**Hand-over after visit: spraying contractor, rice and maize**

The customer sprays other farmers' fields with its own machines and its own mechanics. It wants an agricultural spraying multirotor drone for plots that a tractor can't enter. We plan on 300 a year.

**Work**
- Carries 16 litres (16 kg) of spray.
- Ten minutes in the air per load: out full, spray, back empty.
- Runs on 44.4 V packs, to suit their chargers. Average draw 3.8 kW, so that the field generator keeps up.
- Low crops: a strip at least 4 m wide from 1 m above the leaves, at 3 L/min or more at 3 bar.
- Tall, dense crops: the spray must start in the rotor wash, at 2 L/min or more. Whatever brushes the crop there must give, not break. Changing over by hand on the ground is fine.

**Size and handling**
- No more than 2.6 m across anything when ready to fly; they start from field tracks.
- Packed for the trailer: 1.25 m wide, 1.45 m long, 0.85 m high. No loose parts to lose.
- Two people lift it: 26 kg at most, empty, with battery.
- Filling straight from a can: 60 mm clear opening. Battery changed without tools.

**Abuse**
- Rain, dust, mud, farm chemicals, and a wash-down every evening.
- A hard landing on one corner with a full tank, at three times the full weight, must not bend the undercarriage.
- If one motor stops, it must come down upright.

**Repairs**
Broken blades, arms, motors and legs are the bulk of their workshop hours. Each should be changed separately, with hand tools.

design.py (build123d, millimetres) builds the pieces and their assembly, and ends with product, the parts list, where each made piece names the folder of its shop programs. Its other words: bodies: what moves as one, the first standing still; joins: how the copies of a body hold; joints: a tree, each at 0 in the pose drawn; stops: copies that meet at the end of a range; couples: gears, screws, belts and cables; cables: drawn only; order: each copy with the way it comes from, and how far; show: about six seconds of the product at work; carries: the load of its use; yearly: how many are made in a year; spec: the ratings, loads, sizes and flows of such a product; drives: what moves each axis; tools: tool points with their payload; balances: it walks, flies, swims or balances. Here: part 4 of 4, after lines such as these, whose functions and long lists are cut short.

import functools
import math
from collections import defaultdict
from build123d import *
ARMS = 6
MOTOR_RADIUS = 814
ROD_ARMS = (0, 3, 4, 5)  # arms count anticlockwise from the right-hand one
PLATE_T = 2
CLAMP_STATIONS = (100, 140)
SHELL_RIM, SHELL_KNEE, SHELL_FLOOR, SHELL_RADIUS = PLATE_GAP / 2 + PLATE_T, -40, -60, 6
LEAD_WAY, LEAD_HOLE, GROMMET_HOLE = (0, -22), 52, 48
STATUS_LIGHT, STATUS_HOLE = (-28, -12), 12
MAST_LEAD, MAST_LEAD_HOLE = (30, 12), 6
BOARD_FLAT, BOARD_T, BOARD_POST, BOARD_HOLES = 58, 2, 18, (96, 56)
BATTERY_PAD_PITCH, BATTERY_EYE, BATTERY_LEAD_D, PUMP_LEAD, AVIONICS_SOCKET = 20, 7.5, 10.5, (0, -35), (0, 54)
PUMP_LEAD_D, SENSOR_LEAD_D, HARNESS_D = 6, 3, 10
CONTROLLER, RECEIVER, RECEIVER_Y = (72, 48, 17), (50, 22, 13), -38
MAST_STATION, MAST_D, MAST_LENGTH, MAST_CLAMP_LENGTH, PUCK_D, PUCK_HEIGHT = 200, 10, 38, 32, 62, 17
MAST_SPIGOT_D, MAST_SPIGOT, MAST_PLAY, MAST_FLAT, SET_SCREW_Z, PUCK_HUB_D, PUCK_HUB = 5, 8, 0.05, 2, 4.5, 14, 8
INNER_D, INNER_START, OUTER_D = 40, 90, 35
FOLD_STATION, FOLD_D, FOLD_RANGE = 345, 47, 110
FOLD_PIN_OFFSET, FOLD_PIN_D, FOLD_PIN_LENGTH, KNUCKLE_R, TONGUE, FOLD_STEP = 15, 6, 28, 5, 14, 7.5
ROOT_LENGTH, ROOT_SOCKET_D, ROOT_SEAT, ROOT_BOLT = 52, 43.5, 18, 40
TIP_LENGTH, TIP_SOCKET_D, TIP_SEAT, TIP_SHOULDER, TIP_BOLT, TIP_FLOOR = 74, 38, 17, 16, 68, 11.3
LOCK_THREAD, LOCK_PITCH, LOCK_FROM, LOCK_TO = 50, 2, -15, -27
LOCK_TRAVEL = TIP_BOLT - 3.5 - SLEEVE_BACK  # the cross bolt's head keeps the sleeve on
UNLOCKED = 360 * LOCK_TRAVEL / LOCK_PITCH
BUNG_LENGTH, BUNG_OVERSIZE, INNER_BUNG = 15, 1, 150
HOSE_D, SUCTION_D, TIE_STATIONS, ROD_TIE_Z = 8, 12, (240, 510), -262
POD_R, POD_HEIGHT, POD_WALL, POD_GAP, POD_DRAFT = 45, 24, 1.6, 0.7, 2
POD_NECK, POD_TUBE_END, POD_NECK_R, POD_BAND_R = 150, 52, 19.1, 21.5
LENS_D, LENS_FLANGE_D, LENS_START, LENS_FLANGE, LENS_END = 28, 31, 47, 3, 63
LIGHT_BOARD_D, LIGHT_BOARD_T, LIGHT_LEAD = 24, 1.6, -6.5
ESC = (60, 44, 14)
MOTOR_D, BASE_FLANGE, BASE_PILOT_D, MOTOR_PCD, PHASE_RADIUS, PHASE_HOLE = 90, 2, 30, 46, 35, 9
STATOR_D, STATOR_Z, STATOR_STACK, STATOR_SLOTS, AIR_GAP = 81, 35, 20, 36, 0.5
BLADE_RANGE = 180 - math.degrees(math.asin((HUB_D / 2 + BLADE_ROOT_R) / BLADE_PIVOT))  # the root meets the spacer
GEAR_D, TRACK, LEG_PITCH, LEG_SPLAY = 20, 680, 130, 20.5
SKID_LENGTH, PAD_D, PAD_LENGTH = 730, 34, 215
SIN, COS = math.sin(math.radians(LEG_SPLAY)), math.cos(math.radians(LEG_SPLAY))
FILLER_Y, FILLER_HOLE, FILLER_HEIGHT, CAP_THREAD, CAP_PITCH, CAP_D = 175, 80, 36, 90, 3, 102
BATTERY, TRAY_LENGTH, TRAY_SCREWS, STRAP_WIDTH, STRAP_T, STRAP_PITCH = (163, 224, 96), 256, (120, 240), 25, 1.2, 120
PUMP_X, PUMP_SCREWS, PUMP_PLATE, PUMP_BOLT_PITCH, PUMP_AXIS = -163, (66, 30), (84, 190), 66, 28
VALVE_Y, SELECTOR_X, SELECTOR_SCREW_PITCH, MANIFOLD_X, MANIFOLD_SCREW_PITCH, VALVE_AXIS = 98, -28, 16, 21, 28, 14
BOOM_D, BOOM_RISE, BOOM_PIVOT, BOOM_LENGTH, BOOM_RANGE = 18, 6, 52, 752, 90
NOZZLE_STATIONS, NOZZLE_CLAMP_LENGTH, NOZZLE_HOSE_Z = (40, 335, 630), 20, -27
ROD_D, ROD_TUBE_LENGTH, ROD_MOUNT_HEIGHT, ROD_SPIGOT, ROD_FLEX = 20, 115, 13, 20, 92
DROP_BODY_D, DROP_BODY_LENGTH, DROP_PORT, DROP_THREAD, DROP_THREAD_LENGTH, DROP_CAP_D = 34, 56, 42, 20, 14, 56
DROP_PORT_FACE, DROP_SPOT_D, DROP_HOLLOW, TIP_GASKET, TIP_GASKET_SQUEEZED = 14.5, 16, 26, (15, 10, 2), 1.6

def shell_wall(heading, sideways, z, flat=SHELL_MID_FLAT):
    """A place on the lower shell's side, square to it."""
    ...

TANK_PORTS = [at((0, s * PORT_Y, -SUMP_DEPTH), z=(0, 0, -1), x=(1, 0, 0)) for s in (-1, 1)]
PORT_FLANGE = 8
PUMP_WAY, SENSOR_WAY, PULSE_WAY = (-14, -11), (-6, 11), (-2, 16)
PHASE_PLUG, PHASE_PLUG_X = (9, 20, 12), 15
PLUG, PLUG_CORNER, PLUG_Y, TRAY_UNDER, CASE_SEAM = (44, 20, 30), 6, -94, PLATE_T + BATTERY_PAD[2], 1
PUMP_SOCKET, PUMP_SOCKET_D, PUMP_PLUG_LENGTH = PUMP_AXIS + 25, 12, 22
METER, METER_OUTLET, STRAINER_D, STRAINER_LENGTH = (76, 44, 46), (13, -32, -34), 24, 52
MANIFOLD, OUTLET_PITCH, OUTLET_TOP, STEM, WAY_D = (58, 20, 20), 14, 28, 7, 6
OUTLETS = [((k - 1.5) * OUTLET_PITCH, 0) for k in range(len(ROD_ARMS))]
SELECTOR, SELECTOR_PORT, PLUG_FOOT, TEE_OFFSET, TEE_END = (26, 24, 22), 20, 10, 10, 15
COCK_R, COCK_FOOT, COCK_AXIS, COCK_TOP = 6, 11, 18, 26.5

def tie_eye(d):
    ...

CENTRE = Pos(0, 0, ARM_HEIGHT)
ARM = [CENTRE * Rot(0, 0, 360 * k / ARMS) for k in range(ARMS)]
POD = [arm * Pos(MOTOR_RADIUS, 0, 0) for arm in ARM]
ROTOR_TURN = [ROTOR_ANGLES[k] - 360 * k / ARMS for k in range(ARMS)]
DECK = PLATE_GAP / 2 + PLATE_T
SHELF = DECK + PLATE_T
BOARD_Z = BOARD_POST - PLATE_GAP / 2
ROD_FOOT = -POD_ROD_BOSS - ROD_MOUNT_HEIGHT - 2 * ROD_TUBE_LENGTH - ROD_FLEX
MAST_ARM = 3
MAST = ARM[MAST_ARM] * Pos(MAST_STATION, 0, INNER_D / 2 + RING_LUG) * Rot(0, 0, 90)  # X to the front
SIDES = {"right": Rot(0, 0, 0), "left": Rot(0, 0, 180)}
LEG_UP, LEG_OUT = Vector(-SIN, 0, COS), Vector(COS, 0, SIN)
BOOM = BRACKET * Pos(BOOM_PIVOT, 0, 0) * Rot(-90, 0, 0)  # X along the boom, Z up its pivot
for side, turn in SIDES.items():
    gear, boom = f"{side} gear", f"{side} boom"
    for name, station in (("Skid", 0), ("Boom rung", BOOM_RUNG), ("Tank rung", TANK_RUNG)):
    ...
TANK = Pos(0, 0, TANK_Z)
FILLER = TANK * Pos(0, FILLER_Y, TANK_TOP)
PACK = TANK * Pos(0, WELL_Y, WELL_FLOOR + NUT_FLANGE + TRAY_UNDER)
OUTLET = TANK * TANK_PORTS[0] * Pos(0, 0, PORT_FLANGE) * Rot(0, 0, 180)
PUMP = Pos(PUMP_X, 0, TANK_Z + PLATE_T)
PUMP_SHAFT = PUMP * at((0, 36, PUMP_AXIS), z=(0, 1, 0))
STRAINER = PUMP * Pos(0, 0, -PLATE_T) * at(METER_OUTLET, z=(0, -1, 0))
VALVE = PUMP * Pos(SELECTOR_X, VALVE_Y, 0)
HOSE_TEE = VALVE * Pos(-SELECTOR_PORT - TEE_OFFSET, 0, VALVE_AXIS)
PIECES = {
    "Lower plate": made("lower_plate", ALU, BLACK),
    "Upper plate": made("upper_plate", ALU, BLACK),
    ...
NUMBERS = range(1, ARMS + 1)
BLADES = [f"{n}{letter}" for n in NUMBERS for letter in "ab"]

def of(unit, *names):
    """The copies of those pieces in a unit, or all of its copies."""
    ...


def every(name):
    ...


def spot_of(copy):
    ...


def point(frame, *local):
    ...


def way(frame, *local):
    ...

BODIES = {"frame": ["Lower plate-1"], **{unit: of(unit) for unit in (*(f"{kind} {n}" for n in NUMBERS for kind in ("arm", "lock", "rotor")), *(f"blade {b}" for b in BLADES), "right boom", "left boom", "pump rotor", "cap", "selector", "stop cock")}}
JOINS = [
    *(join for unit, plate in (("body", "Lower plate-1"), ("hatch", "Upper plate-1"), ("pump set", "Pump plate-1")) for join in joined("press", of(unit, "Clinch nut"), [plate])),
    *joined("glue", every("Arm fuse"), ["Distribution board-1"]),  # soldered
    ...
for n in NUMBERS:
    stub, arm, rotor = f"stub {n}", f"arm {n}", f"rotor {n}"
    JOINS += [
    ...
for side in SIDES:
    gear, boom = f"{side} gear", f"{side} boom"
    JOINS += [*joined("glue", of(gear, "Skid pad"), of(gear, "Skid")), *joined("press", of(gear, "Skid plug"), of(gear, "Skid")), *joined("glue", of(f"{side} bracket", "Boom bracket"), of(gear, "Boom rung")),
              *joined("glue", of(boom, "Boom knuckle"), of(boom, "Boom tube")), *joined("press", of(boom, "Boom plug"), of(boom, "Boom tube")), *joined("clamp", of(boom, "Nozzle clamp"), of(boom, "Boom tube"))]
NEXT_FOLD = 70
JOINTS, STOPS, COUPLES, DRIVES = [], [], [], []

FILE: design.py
for k, n in enumerate(NUMBERS):
    following, up = n % ARMS + 1, [0, 0, 1]
    # An arm folds over its neighbour's place, so that one gives way first, with the propellers set along their arms.
    clear = {f"lock {n}.turn": UNLOCKED, f"lock {following}.turn": UNLOCKED, **{f"rotor {(k + j) % ARMS + 1}": -ROTOR_TURN[(k + j) % ARMS] % 180 for j in range(3)}, f"fold {following}": NEXT_FOLD}
    JOINTS += [
        {"name": f"fold {n}", "type": "hinge", "on": "frame", "moves": f"arm {n}", "at": point(ARM[k], FOLD_STATION, FOLD_PIN_OFFSET, 0), "axis": up, "range": [0, FOLD_RANGE], "after": clear,
         "holds_by": [f"Fold pin-{n}", f"Fold tip-{n}"]},
        {"name": f"lock {n}", "type": "turn-slide", "on": f"arm {n}", "moves": f"lock {n}", "at": point(ARM[k], FOLD_STATION, 0, 0), "axis": way(ARM[k], 1, 0, 0),
         "range": {"turn": [0, UNLOCKED], "slide": [0, LOCK_TRAVEL]}, "holds_by": [f"Lock ring-{n}", f"Fold tip-{n}"]},
        {"name": f"rotor {n}", "type": "hinge", "on": f"arm {n}", "moves": f"rotor {n}", "at": point(POD[k], 0, 0, STATOR_Z + STATOR_STACK / 2), "axis": up}]
    STOPS += [{"joint": f"fold {n}", "at": end, "between": [f"Fold tip-{n}", f"Fold root-{n}"]} for end in (0, FOLD_RANGE)]
    # The sleeve is a union nut: it rides on the arm, and screws onto the root.
    COUPLES.append({"follows": f"lock {n}.slide", "drive": f"lock {n}.turn", "ratio": LOCK_PITCH / 360, "between": [f"Lock sleeve-{n}", f"Fold root-{n}"]})
    # The peak is 58 A in the winding, which 48 A from the battery give up to 3250 rpm. The speed is that without load; the propeller holds it to about 4000 rpm.
    DRIVES.append({"joint": f"rotor {n}", "by": [f"Stator-{n}", f"Magnet ring-{n}"], "rated": 2.5, "peak": 5.5, "speed": 26400})
    for letter, washer in zip("ab", of(f"rotor {n}", "Friction washer")[::2]):
        blade = of(f"blade {n}{letter}")[0]
        JOINTS.append({"name": f"blade {n}{letter}", "type": "hinge", "on": f"rotor {n}", "moves": f"blade {n}{letter}", "at": point(spot_of(blade), 0, 0, 0), "axis": up,
                       "range": [-round(BLADE_RANGE, 1), round(BLADE_RANGE, 1)], "holds_by": [washer, blade]})
for side in SIDES:
    knuckle = of(f"{side} boom", "Boom knuckle")[0]
    JOINTS.append({"name": f"{side} boom", "type": "hinge", "on": "frame", "moves": f"{side} boom", "at": point(spot_of(knuckle), 0, 0, 0), "axis": way(spot_of(knuckle), 0, 1, 0), "range": [0, BOOM_RANGE],
                   "holds_by": [of(f"{side} pivot", "Boom washer")[0], knuckle]})
    STOPS += [{"joint": f"{side} boom", "at": end, "between": [knuckle, *of(f"{side} bracket", "Boom bracket")]} for end in (0, BOOM_RANGE)]
JOINTS += [{"name": "pump", "type": "hinge", "on": "frame", "moves": "pump rotor", "at": point(PUMP_SHAFT, 0, 0, 0), "axis": [0, 1, 0]},
           {"name": "cap", "type": "screw", "on": "frame", "moves": "cap", "at": point(FILLER, 0, 0, FILLER_HEIGHT), "axis": [0, 0, 1], "pitch": CAP_PITCH, "range": [0, 1800], "comes_out": True},
           {"name": "selector", "type": "hinge", "on": "frame", "moves": "selector", "at": point(VALVE, 0, 0, VALVE_AXIS), "axis": [0, 0, 1], "range": [0, 90], "holds_by": ["Selector valve-1", "Selector lever-1"]},
           {"name": "stop cock", "type": "hinge", "on": "frame", "moves": "stop cock", "at": point(OUTLET, 0, 0, COCK_AXIS), "axis": [0, 0, 1], "range": [0, 90], "holds_by": ["Outlet elbow-1", "Outlet lever-1"]}]
DRIVES.append({"joint": "pump", "by": ["Pump body-1", "Pump rotor-1"], "rated": 0.19, "peak": 0.45, "speed": 18000})


def run(body, frame, *points):
    """Points of a cable in a frame: x, y, z and the way it heads there."""
    return [[body, point(frame, *p[:3]), way(frame, *p[3:])] for p in points]


def cable(d, finish, *runs):
    return {"d": d, "finish": finish, "through": [p for part in runs for p in part]}


#   44.4 V, 18 A in hover and 48 A peak: a 60 A fuse for each arm -> board plugs J1 to J6 -> the arm's harness (two 3.3 mm2 silicone leads and the pulse lead in a braided sleeve) -> motor controller -> phase plug -> three phase leads -> stator.
#   This rail has no main fuse, which would drop the aircraft: the battery's protection board guards it as far as the arm fuses.
#   44.4 V, 1.4 A behind a 5 A fuse in a holder: board pads J8 -> pump lead -> pump plug -> the pump's own controller.
#   5 V, 1.5 A from the board's step-down converter: plug J9 -> flight controller, which feeds the two receivers, flow meter, level switch and status light.
#   5 V, 40 mA from each motor controller -> light board.
# The flight controller sends each motor controller and the pump a pulse, each on a lead of its own, and reads the battery's voltage at J9. The motors need no encoder and have no brake;
# the transmitter stops them, and the battery plug isolates the aircraft.
# Liquid: sump -> stop cock -> flow meter -> strainer -> pump -> selector -> either the two booms (six tips, 3.5 L/min at 3 bar) or, with the booms folded aft, the four drop rods (2.4 L/min at 3 bar).
#   Each tip's anti-drip valve shuts when the pump stops. Air follows through the cap's umbrella valve.
WORLD, LEAD, HOSE = Pos(0, 0, 0), "black rubber", "#d8c040 plastic"
WAY_Y, BOLT_LANE, FOLD_LANE = LEAD_WAY[1], 8, 2
CABLES = [cable(BATTERY_LEAD_D, colour, run("frame", PACK, (s * BATTERY_PAD_PITCH / 2, PLUG_Y, BATTERY[2] - PLUG[2] / 2, 0, 0, 1), (s * BATTERY_PAD_PITCH / 2, PLUG_Y, BATTERY[2] + PLUG[2] / 2, 0, 0, 1)),
                run("frame", CENTRE, (s * BATTERY_PAD_PITCH / 2, WAY_Y, SHELL_FLOOR - 4, 0, 0, 1), (s * BATTERY_PAD_PITCH / 2, WAY_Y, BOARD_Z, 0, 0, 1))) for s, colour in ((1, "red rubber"), (-1, LEAD))]

for k, n in enumerate(NUMBERS):
    arm = f"arm {n}"
    # The harness passes the cross bolts on the side of the hinge pin, and lies in waves in the outer tube: the slack that folding takes.
    waves = [(FOLD_STATION + TIP_BOLT + 45 * j, 10 * (-1) ** j, 0, 1, 0, 0) for j in range(1, 6)]
    inner = [(BOARD_FLAT - 2, 0), (CLAMP_STATIONS[0], BOLT_LANE), (INNER_BUNG, 0), (INNER_BUNG + BUNG_LENGTH, 0), (FOLD_STATION - ROOT_BOLT, BOLT_LANE), (FOLD_STATION - ROOT_SEAT, FOLD_LANE)]
    CABLES += [cable(HARNESS_D, "black fabric", run("frame", ARM[k], *((x, y, 0, 1, 0, 0) for x, y in inner)),
                     run(arm, ARM[k], (FOLD_STATION + TIP_SEAT, FOLD_LANE, 0, 1, 0, 0), (FOLD_STATION + TIP_BOLT, BOLT_LANE, 0, 1, 0, 0), *waves),
                     run(arm, POD[k], (-POD_TUBE_END - BUNG_LENGTH, 0, 0, 1, 0, 0), (-POD_TUBE_END, 0, 0, 1, 0, 0), (-ESC[0] / 2, 0, -9, 1, 0, -0.9))),
               cable(2.5, LEAD, run("frame", ARM[k], (22, 0, SHELF + CONTROLLER[2], 0, 0, 1), (46, 0, SHELF + CONTROLLER[2] + 11, 1, 0, 0), (72, 0, DECK, 0, 0, -1), (BOARD_FLAT - 2, 0, 4, -1, 0, -0.5)))]
    # The three tails of the winding share one sleeve
    CABLES += [cable(5, LEAD, run(arm, POD[k], (PHASE_PLUG_X, 0, POD_WALL + ESC[2] + PHASE_PLUG[2] / 2 - POD_HEIGHT, -0.5, 0, 1), (-PHASE_RADIUS, 0, POD_HEIGHT - 4, 0, 0, 1), (-PHASE_RADIUS, 0, STATOR_Z - 2.5, 0, 0, 1))),
               cable(2, "red rubber", run(arm, POD[k], (ESC[0] / 2, 0, -11, 1, 0, 0.3), (LENS_START + 0.4, 0, LIGHT_LEAD, 1, 0, 0)))]
    if k in ROD_ARMS:
        port = ROD_FOOT - DROP_PORT
        side, outlet = (1 if k in (0, 5) else -1), {4: 0, 3: 1, 0: 2, 5: 3}[k]
        rise = [(side * (TRACK / 2 - s * SIN - 22), LEG_PITCH / 2 + (20 if k in (0, 3) else 29), PAD_D / 2 + s * COS, -side * SIN, 0, COS) for s in (480, 560)]
        start = run("frame", PUMP, (MANIFOLD_X + OUTLETS[outlet][0], VALVE_Y, OUTLET_TOP, 0, 0, 1))
        over = [(side * 215, rise[0][1] + 8, 330, 0, 0, 1)] if side < 0 else [(-120 + 14 * (k == 5), 138, 258 - 10 * (k == 5), 0.5, 1, -0.2), (0, 170, 205 - 10 * (k == 5), 1, 0, 0), (200 + 6 * (k == 5), 105 + 9 * (k == 5), 320, 0.2, -0.2, 1)]
        turn = [(side * 175, 40, 612, side * 0.5, -0.8, 0.3), (side * 215, 4, 630, side, -0.3, 0.3)] if k in (0, 3) else [(side * 172, 30, 580, 0, -1, 0.2), (side * 160, -100, 600, -side * 0.5, -1, 0.2)]
        CABLES.append(cable(HOSE_D, HOSE, start, run("frame", WORLD, *over, rise[0], *turn), run("frame", ARM[k], (TIE_STATIONS[0], 0, tie_eye(INNER_D), 1, 0, 0)),
                            run(arm, ARM[k], (400, 14, -52, 1, 0, 0), (TIE_STATIONS[1], 0, tie_eye(OUTER_D), 1, 0, 0), (MOTOR_RADIUS - POD_NECK, 0, -32, 1, 0, -0.1)),
                            run(arm, POD[k], (-34, 0, -110, 0.2, 0, -1), (tie_eye(ROD_D), 0, ROD_TIE_Z, 0, 0, -1), (-DROP_PORT_FACE - 14, 0, port + 16, 0, 0, -1))))
for side, turn in SIDES.items():
    boom, frame, s = f"{side} boom", turn * BOOM, 1 if side == "right" else -1
    first, second, third = NOZZLE_STATIONS
    cross = [(-205, 135, 258, 0.6, 0.8, -0.1), (-150, 150, 212, 1, -0.2, -0.6), (-60, 116, 186, 1, -0.2, -0.1), (200, 92, 176, 1, -0.1, 0)] if s > 0 else [(-226, 82, 162, -0.2, -0.8, -0.6)]
    CABLES += [cable(HOSE_D, HOSE, run("frame", HOSE_TEE, (0, 0, s * TEE_END, 0, 0, s)), run("frame", WORLD, *cross, (s * 240, 30, 120, 0, -0.5, -1), (s * 300, 0, 72, s, 0, 0)),
                     run(boom, frame, (first - 32, 0, NOZZLE_HOSE_Z, 1, 0, 0))),
               cable(HOSE_D, HOSE, run(boom, frame, (first + 32, 0, NOZZLE_HOSE_Z, 1, 0, 0), ((first + second) / 2, 0, NOZZLE_HOSE_Z + 7, 1, 0, 0), (second - 32, 0, NOZZLE_HOSE_Z, 1, 0, 0))),
               cable(HOSE_D, HOSE, run(boom, frame, (second + 32, 0, NOZZLE_HOSE_Z, 1, 0, 0), (second + 75, 20, -8, 1, 0.2, 0.8), ((second + third) / 2 - 20, 22, 55 if s > 0 else 18, 1, 0, 0), (third - 95, 20, -8, 1, -0.2, -0.7),
                                      (third - 32, 0, NOZZLE_HOSE_Z, 1, 0, 0)))]


def down_leg(hole, lane):
    """Out of the lead grommet and down between the left legs."""
    return [*run("frame", CENTRE * Pos(*LEAD_WAY), (*hole, SHELL_FLOOR + 4, 0, 0, -1), (*hole, SHELL_FLOOR - 2, 0, 0, -1)),
            *run("frame", Pos(0, lane, 0), (-95, -30, 575, -1, 0, -0.5), (-190, -22, 480, -0.3, 0, -1), (-215, -22, 380, 0, 0, -1))]


def round_board(lane):
    """From the flight controller's side, down past the board's edge."""
    return run("frame", CENTRE, (-CONTROLLER[0] / 2, lane, SHELF + 8, -1, 0, 0), (-64, lane, DECK, 0, 0, -1), (-65, lane, -6, 0, 0, -1), (-34, lane - 12, -15, 1, -0.5, 0))


PLUG_TOP = PUMP_SOCKET + PUMP_PLUG_LENGTH
CABLES += [
    cable(SUCTION_D, LEAD, run("frame", OUTLET, (21, 0, COCK_AXIS, 1, 0, 0)), run("frame", PUMP, (METER[0] / 2 + 10, 0, -PLATE_T - 30, -1, 0, 0.4))),
    cable(SUCTION_D, LEAD, run("frame", STRAINER, (0, 0, STRAINER_LENGTH, 0, 0, 1)), run("frame", PUMP, (13, -121, 1, 0, 0, 1), (13, -84, PUMP_AXIS + 10, 0, 1, 0), (13, -74, PUMP_AXIS + 10, 0, 1, 0))),
    cable(HOSE_D, HOSE, run("frame", PUMP, (-13, -74, PUMP_AXIS + 10, 0, -1, 0), (-38, -100, PUMP_AXIS + 6, -1, 0, 0), (-62, -60, 28, 0, 1, -0.1), (-48, 20, 16, 0.3, 1, -0.1)),
          run("frame", VALVE, (0, -SELECTOR_PORT, VALVE_AXIS, 0, 1, 0))),
    # the pump's supply and its pulse, both to the pump plug; then one loom for the flow meter and the level switch
    cable(PUMP_LEAD_D, LEAD, run("frame", CENTRE, (*PUMP_LEAD, BOARD_Z, 0, 0, -1)), down_leg(PUMP_WAY, 0), run("frame", PUMP, (0, -2.5, PLUG_TOP, 0, 0, -1))),
    cable(SENSOR_LEAD_D, LEAD, round_board(15), down_leg(PULSE_WAY, 16), run("frame", PUMP, (0, 3.5, PLUG_TOP, 0, 0, -1))),
    cable(SENSOR_LEAD_D, LEAD, round_board(10), down_leg(SENSOR_WAY, 10), run("frame", PUMP, (-68, -8, 20, 0, 0, -1), (-METER[0] / 2, 0, -25, 1, 0, 0))),
    cable(SENSOR_LEAD_D, LEAD, run("frame", TANK * TANK_PORTS[1], (0, 0, PORT_FLANGE + 8, 0, 0, 1)), run("frame", PUMP, (70, 35, -62, -1, 0, 0.3), (10, METER[1] / 2, -25, 0, -1, 0))),
    cable(3, "red rubber", run("frame", CENTRE, (*AVIONICS_SOCKET, BOARD_Z + BOARD_T + 8, 0, 0, 1), (16, 62, DECK, 0.3, 0, 1), (20, CONTROLLER[1] / 2, SHELF + 9, 0, -1, 0))),
    cable(2.5, LEAD, run("frame", CENTRE, (0, RECEIVER_Y, SHELF + RECEIVER[2], 0, 0, 1), (0, -26, SHELF + CONTROLLER[2] + 8, 0, 1, 0), (0, -14, SHELF + CONTROLLER[2], 0, 0, -1))),
    cable(2.5, LEAD, run("frame", CENTRE * shell_wall(270, *STATUS_LIGHT), (0, 0, -12, 0, 0, -1)), run("frame", CENTRE, (0, -116, DECK - 2, 0, 0.3, 1), (-30, -60, SHELF + 8, -0.2, 1, 0), (-31, -CONTROLLER[1] / 2, SHELF + 8, 0, 1, 0))),
    cable(SENSOR_LEAD_D, LEAD, run("frame", MAST, (-16, 0, MAST_LENGTH + PUCK_HUB + 1, 0, 0, -1), (-34, 0, -10, -0.5, 0.3, -1)), run("frame", CENTRE * shell_wall(150, *MAST_LEAD), (0, 0, 4, 0, 0, -1), (0, 0, -8, 0, 0, -1)),
          run("frame", CENTRE, (-100, 58, DECK - 1, 0.3, 0, 1), (-70, 38, SHELF + 10, 1, -0.5, 0), (-CONTROLLER[0] / 2, 20, SHELF + 8, 1, 0, 0)))]


def put(copies, heading, travel=40):
    return [{"put": list(copies), "from": list(heading), "travel": travel}] if copies else []


def fit(copies, local=(0, 0, 1), travel=40):
    """Steps for copies that each come in along a line of their own."""
    steps = defaultdict(list)
    for copy in copies:
        steps[tuple(round(v, 5) + 0.0 for v in way(spot_of(copy), *local))].append(copy)
    return [step for heading, together in steps.items() for step in put(together, heading, travel)]


def bolts(unit):
    """A unit's through bolts, then their nuts."""
    return [*fit(of(unit, "Tube bolt", "Bearer bolt", "Root bolt", "Tip bolt", "Boom bolt", "Blade bolt"), travel=55), *fit(of(unit, "Lock nut M4", "Lock nut M5"), travel=12)]


def aside(name, first, steps, heading, travel):
    """A group built on the bench, then put on as one."""
    return [{"group": name, "steps": [{"put": first}, *steps]}, *put([f"@{name}"], heading, travel)]


def tied(copies):
    return [{"put": [copy], "in_place": "tied"} for copy in copies]


UP, DOWN = (0, 0, 1), (0, 0, -1)
ORDER = [{"put": ["Lower plate-1"]}, *fit(of("body", "Clinch nut"), travel=10), *fit(every("Plate spacer")), *fit(every("Spacer screw, thread lock")), *put(every("Leg socket"), DOWN), *fit(every("Socket screw, thread lock")),
         *fit(every("Board post")), *fit(every("Post screw, thread lock")), *aside("board", ["Distribution board-1"], fit(every("Arm fuse"), travel=10), UP, 40), *fit(every("Board screw, thread lock")), *put(of("lower clamps"), UP),
         *put(["Lower shell-1"], DOWN, 130), *put(["Lead grommet-1"], DOWN), *fit(every("Leg boot"), (SIN, 0, -COS), 60), *fit(every("Shell washer")),
         *fit(every("Shell screw, nylon lock patch")), *fit(["Status light-1", "Breather-1"]), *fit(["Mast grommet-1"], DOWN)]
for k, n in enumerate(NUMBERS):
    stub, out, back = f"stub {n}", way(ARM[k], 1, 0, 0), way(ARM[k], -1, 0, 0)
    mast = [*put(["Mast clamp-1"], back, 140), *fit(of("mast", "Ring screw, thread lock"))] if k == MAST_ARM else []
    ORDER += aside(stub, of(stub, "Inner arm tube"), [*put(of(stub, "Fold root"), out), *bolts(stub), *put(of(stub, "Inner bung"), back, 80), *mast, *put(of(stub, "Arm collar"), back, 90)], out, 100)
ORDER += [*put(of("upper clamps"), UP), *aside("upper plate", ["Upper plate-1"], fit(of("hatch", "Clinch nut"), travel=10), UP, 40), *fit(every("Clamp bolt, thread lock"), travel=65)]
for side, turn in SIDES.items():
    gear, outward, inward, inside = f"{side} gear", way(turn, *LEG_OUT), way(turn, *-LEG_OUT), of(f"{side} gear inside")
    skid_tees = inside[::3]
    ORDER += aside(gear, of(gear, "Skid"), [
        *put(skid_tees, inward), *put(of(gear, "Leg"), outward), *put([c for c in inside if c not in skid_tees], inward),
        *aside(f"{side} rung", of(gear, "Boom rung"), [*fit(of(f"{side} bracket", "Boom bracket"), travel=70), *bolts(f"{side} bracket")], outward, 40),
        *put(of(gear, "Tank rung"), outward), *put(of(gear, "Crush sleeve"), inward), *put(of(f"{gear} outside"), outward), *bolts(gear),
        *fit(of(gear, "Skid pad"), travel=PAD_LENGTH + 5), *fit(of(gear, "Skid plug"))], way(turn, *-LEG_UP), 45)
ORDER += bolts("sockets")


def braced(brace, end):
    return [*put(of(f"{brace} inside"), (0, -end, 0)), *aside(brace, of(brace, "Crossbar"), put(of(brace, "Crush sleeve"), UP), (0, end, 0), 40), *put(of(f"{brace} outside"), (0, end, 0)), *bolts(brace)]


# With the aircraft on its back, the tank is lowered between the legs until its bearers lie on the rungs. Each unit is screwed fast before the next comes.
TANK_STEPS = [*fit(every("Tank insert"), travel=15), *fit(every("Tank port")), *fit(["Filler neck-1", "Level switch-1"], travel=70), *put(["Tank guard-1"], (0, -1, 0), 100), *fit(every("Guard screw, nylon lock patch")),
              *fit(["Battery tray-1"]), *fit(every("Tray screw, nylon lock patch")), *fit(["Battery pad-1"]), *fit(["Fill strainer-1"], travel=80), *fit(every("Tank bearer")), *fit(every("Bearer screw, nylon lock patch"))]
VALVE_SCREW_COPIES = every("Manifold screw, nylon lock patch")
PUMP_STEPS = [*fit(of("pump set", "Clinch nut"), travel=10), *put(["Flow meter-1"], DOWN), *put(["Pump body-1", "Pump rotor-1"], UP), *fit(every("Pump screw, nylon lock patch")), *fit(["Line strainer-1"]),
              *put(["Selector valve-1", "Selector lever-1"], UP), *fit(VALVE_SCREW_COPIES[:2]), *put(["Manifold-1"], (1, 0, 0)), *fit(VALVE_SCREW_COPIES[2:]), *put(["Hose tee-1"], (-1, 0, 0))]
ORDER += [
    *aside("tank", ["Tank-1"], TANK_STEPS, DOWN, 500), *bolts("right bearer"), *bolts("left bearer"), *braced("rear brace", 1),
    {"group": "pump set", "steps": [{"put": ["Pump plate-1"]}, *PUMP_STEPS]}, {"put": ["@pump set"], "path": [[0, 0, 6], [0, -360, 0]]}, *fit(of("rear brace", "Pump bolt, thread lock")),
    *braced("front brace", -1), *fit(of("front brace", "Pump bolt, thread lock")), *fit(["Pump plug-1"], travel=15)]
for side, turn in SIDES.items():
    boom, outward, springs = f"{side} boom", way(turn * BOOM, 1, 0, 0), of(f"{side} pivot", "Disc spring")
    clamps = [step for number, clamp in enumerate(of(boom, "Nozzle clamp")) for step in put([clamp], outward, BOOM_LENGTH + 40 - NOZZLE_STATIONS[number])]
    ORDER += [*aside(boom, of(boom, "Boom tube"), [*fit(of(boom, "Boom knuckle"), (0, 0, -1)), *clamps, *fit(of(boom, "Ring screw, thread lock")), *fit(of(boom, "Boom nozzle", "Boom end nozzle"), (0, 0, -1)),
                                                    *fit(of(boom, "Nozzle screw, nylon lock patch")), *fit(of(boom, "Boom plug"))], outward, 40),
              *put(of(f"{side} pivot", "Boom washer"), way(turn * BOOM, 0, 1, 0)), *fit(springs[:2]), *fit(springs[2:]), *bolts(f"{side} pivot")]
for k, n in enumerate(NUMBERS):
    arm, rotor, out, back = f"arm {n}", f"rotor {n}", way(ARM[k], 1, 0, 0), way(ARM[k], -1, 0, 0)
    outer, inner, lens = of(arm, "Bearing outer ring"), of(rotor, "Bearing inner ring"), of(arm, "Green lens", "Clear lens")
    bell = aside(f"bell {n}", of(rotor, "Motor bell"), [*fit(of(rotor, "Motor shaft"), travel=60), *put(of(rotor, "Bell spacer"), DOWN, 45)], UP, 50)
    ORDER += [
        *put(of(arm, "Fold tip"), out), *put(of(f"stub {n}", "Fold pin"), UP), *aside(f"lock {n}", of(f"lock {n}", "Lock sleeve"), put(of(f"lock {n}", "Lock ring"), out, 20), out, 105),
        *put(of(arm, "Outer arm tube"), out, 60), *bolts(arm), *put(of(arm, "Outer bung"), out),
        *aside(f"motor {n}", of(arm, "Motor base"), [
            *put([outer[0], inner[0]], DOWN), *put([*of(rotor, "Bearing spacer"), *of(arm, "Preload spring")], UP), *put([outer[1], inner[1]], UP), *put([*of(arm, "Stator"), *of(rotor, "Magnet ring")], UP), *bell,
            *put(of(rotor, "Shaft washer"), DOWN), *fit(of(rotor, "Shaft screw, thread lock")),
            *aside(f"pod top {n}", of(arm, "Pod top"), put(of(arm, "Phase grommet", "Pod dowel"), UP), DOWN, 40), *fit(of(arm, "Motor screw, thread lock"))], UP, 40),
        *aside(f"pod {n}", of(arm, "Pod bottom"), [*put(of(arm, "Motor controller"), UP), *put(of(arm, "Phase plug"), UP, 15), *aside(f"light {n}", lens, put(of(arm, "Light board"), back), UP, 30), *put(of(arm, "Pod gasket"), UP)], DOWN, 40),
        *fit(of(arm, "Pod screw, thread lock"))]
    if k in ROD_ARMS:
        upper, lower = of(arm, "Rod tube")
        ORDER += [*aside(f"rod {n}", of(arm, "Rod mount"), [*(step for copy in (upper, *of(arm, "Rod coupler"), lower, *of(arm, "Drop nozzle body", "Tip gasket", "Drop nozzle tip", "Drop nozzle cap")) for step in put([copy], DOWN)),
                                                            *fit(of(arm, "Nozzle elbow"))], DOWN, 20),
                  *fit(of(arm, "Rod screw, thread lock"), travel=20), *tied([*of(f"stub {n}", "Inner hose tie"), *of(arm, "Outer hose tie", "Rod hose tie")])]
ORDER += [*fit(["Mast-1"]), *fit(["Satellite receiver-1"]), *fit(every("Mast set screw, nylon lock patch"), travel=10),
          *aside("avionics", ["Avionics plate-1"], fit(["Flight controller-1", "Radio receiver-1"]), UP, 40), *fit(every("Avionics screw, thread lock")),
          *fit(["Canopy seal-1"]), *fit(every("Canopy stop")), *fit(["Canopy-1"]), *fit(every("Canopy screw, nylon lock patch"))]
for n in NUMBERS:
    rotor = f"rotor {n}"
    plates, washers = of(rotor, "Hub plate"), of(rotor, "Friction washer")
    ORDER += [*aside(f"propeller {n}", plates[:1], [*fit(of(rotor, "Hub spacer", "Blade bush")), *fit(of(rotor, "Wave washer")), *fit(washers[::2]), *fit([*of(f"blade {n}a"), *of(f"blade {n}b")]),
                                                    *fit(washers[1::2]), *fit(plates[1:]), *bolts(rotor)], UP, 30),
              *fit(of(rotor, "Hub screw, thread lock"))]
ORDER += [*put(["Outlet elbow-1", "Outlet lever-1"], DOWN), *aside("cap", ["Filler cap-1"], put(["Cap gasket-1", "Vent valve-1"], DOWN), UP, 25),
          {"put": ["Battery-1"], "path": [[0, 0, 42], [0, -360, 0]]}, *tied(every("Battery strap")), *fit(["Battery plug-1"], travel=20)]


def spin(turns):
    """Neighbouring rotors turn against each other; each ends across its arm."""
    return {**{f"rotor {k + 1}": (90 - ROTOR_TURN[k]) % 360 + (360 * turns if k % 2 else -360 * (turns + 1)) for k in range(ARMS)}, "pump": 360 * turns}


def each(kind, value):
    return {f"{kind} {n}": value for n in NUMBERS}


def packed(share):
    return {**{f"blade {b}": share * (85 if b[-1] == "a" else -85) for b in BLADES}, "right boom": share * BOOM_RANGE, "left boom": share * BOOM_RANGE, "selector": share * 90,
            **{f"lock {n}.turn": share * UNLOCKED for n in NUMBERS}}


product = {
    "name": "Agricultural spraying hexacopter drone, 16 litres",
    "yearly": 300,
    "pieces": PIECES,
    "bodies": BODIES,
    "joins": JOINS,
    "joints": JOINTS,
    "stops": STOPS,
    "couples": COUPLES,
    "drives": DRIVES,
    "balances": True,
    "tools": [{"on": "Tank-1", "at": point(TANK, 0, 0, 140), "payload_kg": 16}],
    "carries": [{"on": ["Tank-1"], "newtons": 160}],
    "cables": CABLES,
    "order": ORDER,
    "show": [{"light": True, "seconds": 0.3}, {"move": spin(5), "seconds": 3, "steady": True}, {"move": packed(1), "seconds": 1}, {"move": each("fold", FOLD_RANGE), "seconds": 1.2}, {"move": each("fold", 0), "seconds": 0.9}, {"move": packed(0), "seconds": 0.8}],
    "spec": {"grams": 20200, "volts": 44.4, "watts": 3800, "run_hours": 0.17, "use": "outdoor", "rpm": 2900,
             "loads": [{"on": "Motor base-1", "newtons": 140, "way": [0, 0, 1]}],
             "flows": [{"of": "water", "bar": 0.03, "in": point(TANK, 0, 0, 100), "out": point(OUTLET, 19, 0, COCK_AXIS), "open": {"stop cock": 0}, "shut": {"stop cock": 90}, "bore": 5},
                       {"of": "water", "bar": 3.5, "in": point(VALVE, 0, 2 - SELECTOR_PORT, VALVE_AXIS), "out": point(HOSE_TEE, 0, 0, TEE_END - 2), "open": {"selector": 0}, "shut": {"selector": 90}, "bore": 4},
                       {"of": "water", "bar": 3.5, "in": point(VALVE, 0, 2 - SELECTOR_PORT, VALVE_AXIS), "out": point(spot_of("Manifold-1"), *OUTLETS[0], OUTLET_TOP - 2), "open": {"selector": 90}, "shut": {"selector": 0}, "bore": 4},
                       {"of": "water", "bar": 3.5, "in": point(spot_of("Boom end nozzle-1"), 30, 0, -8), "out": point(spot_of("Boom end nozzle-1"), 0, 0, -58), "bore": 3},
                       {"of": "water", "bar": 3.5, "in": point(spot_of("Nozzle elbow-1"), 14, 0, 14), "out": point(spot_of("Drop nozzle tip-1"), 0, 0, -16), "bore": 4}]},
}
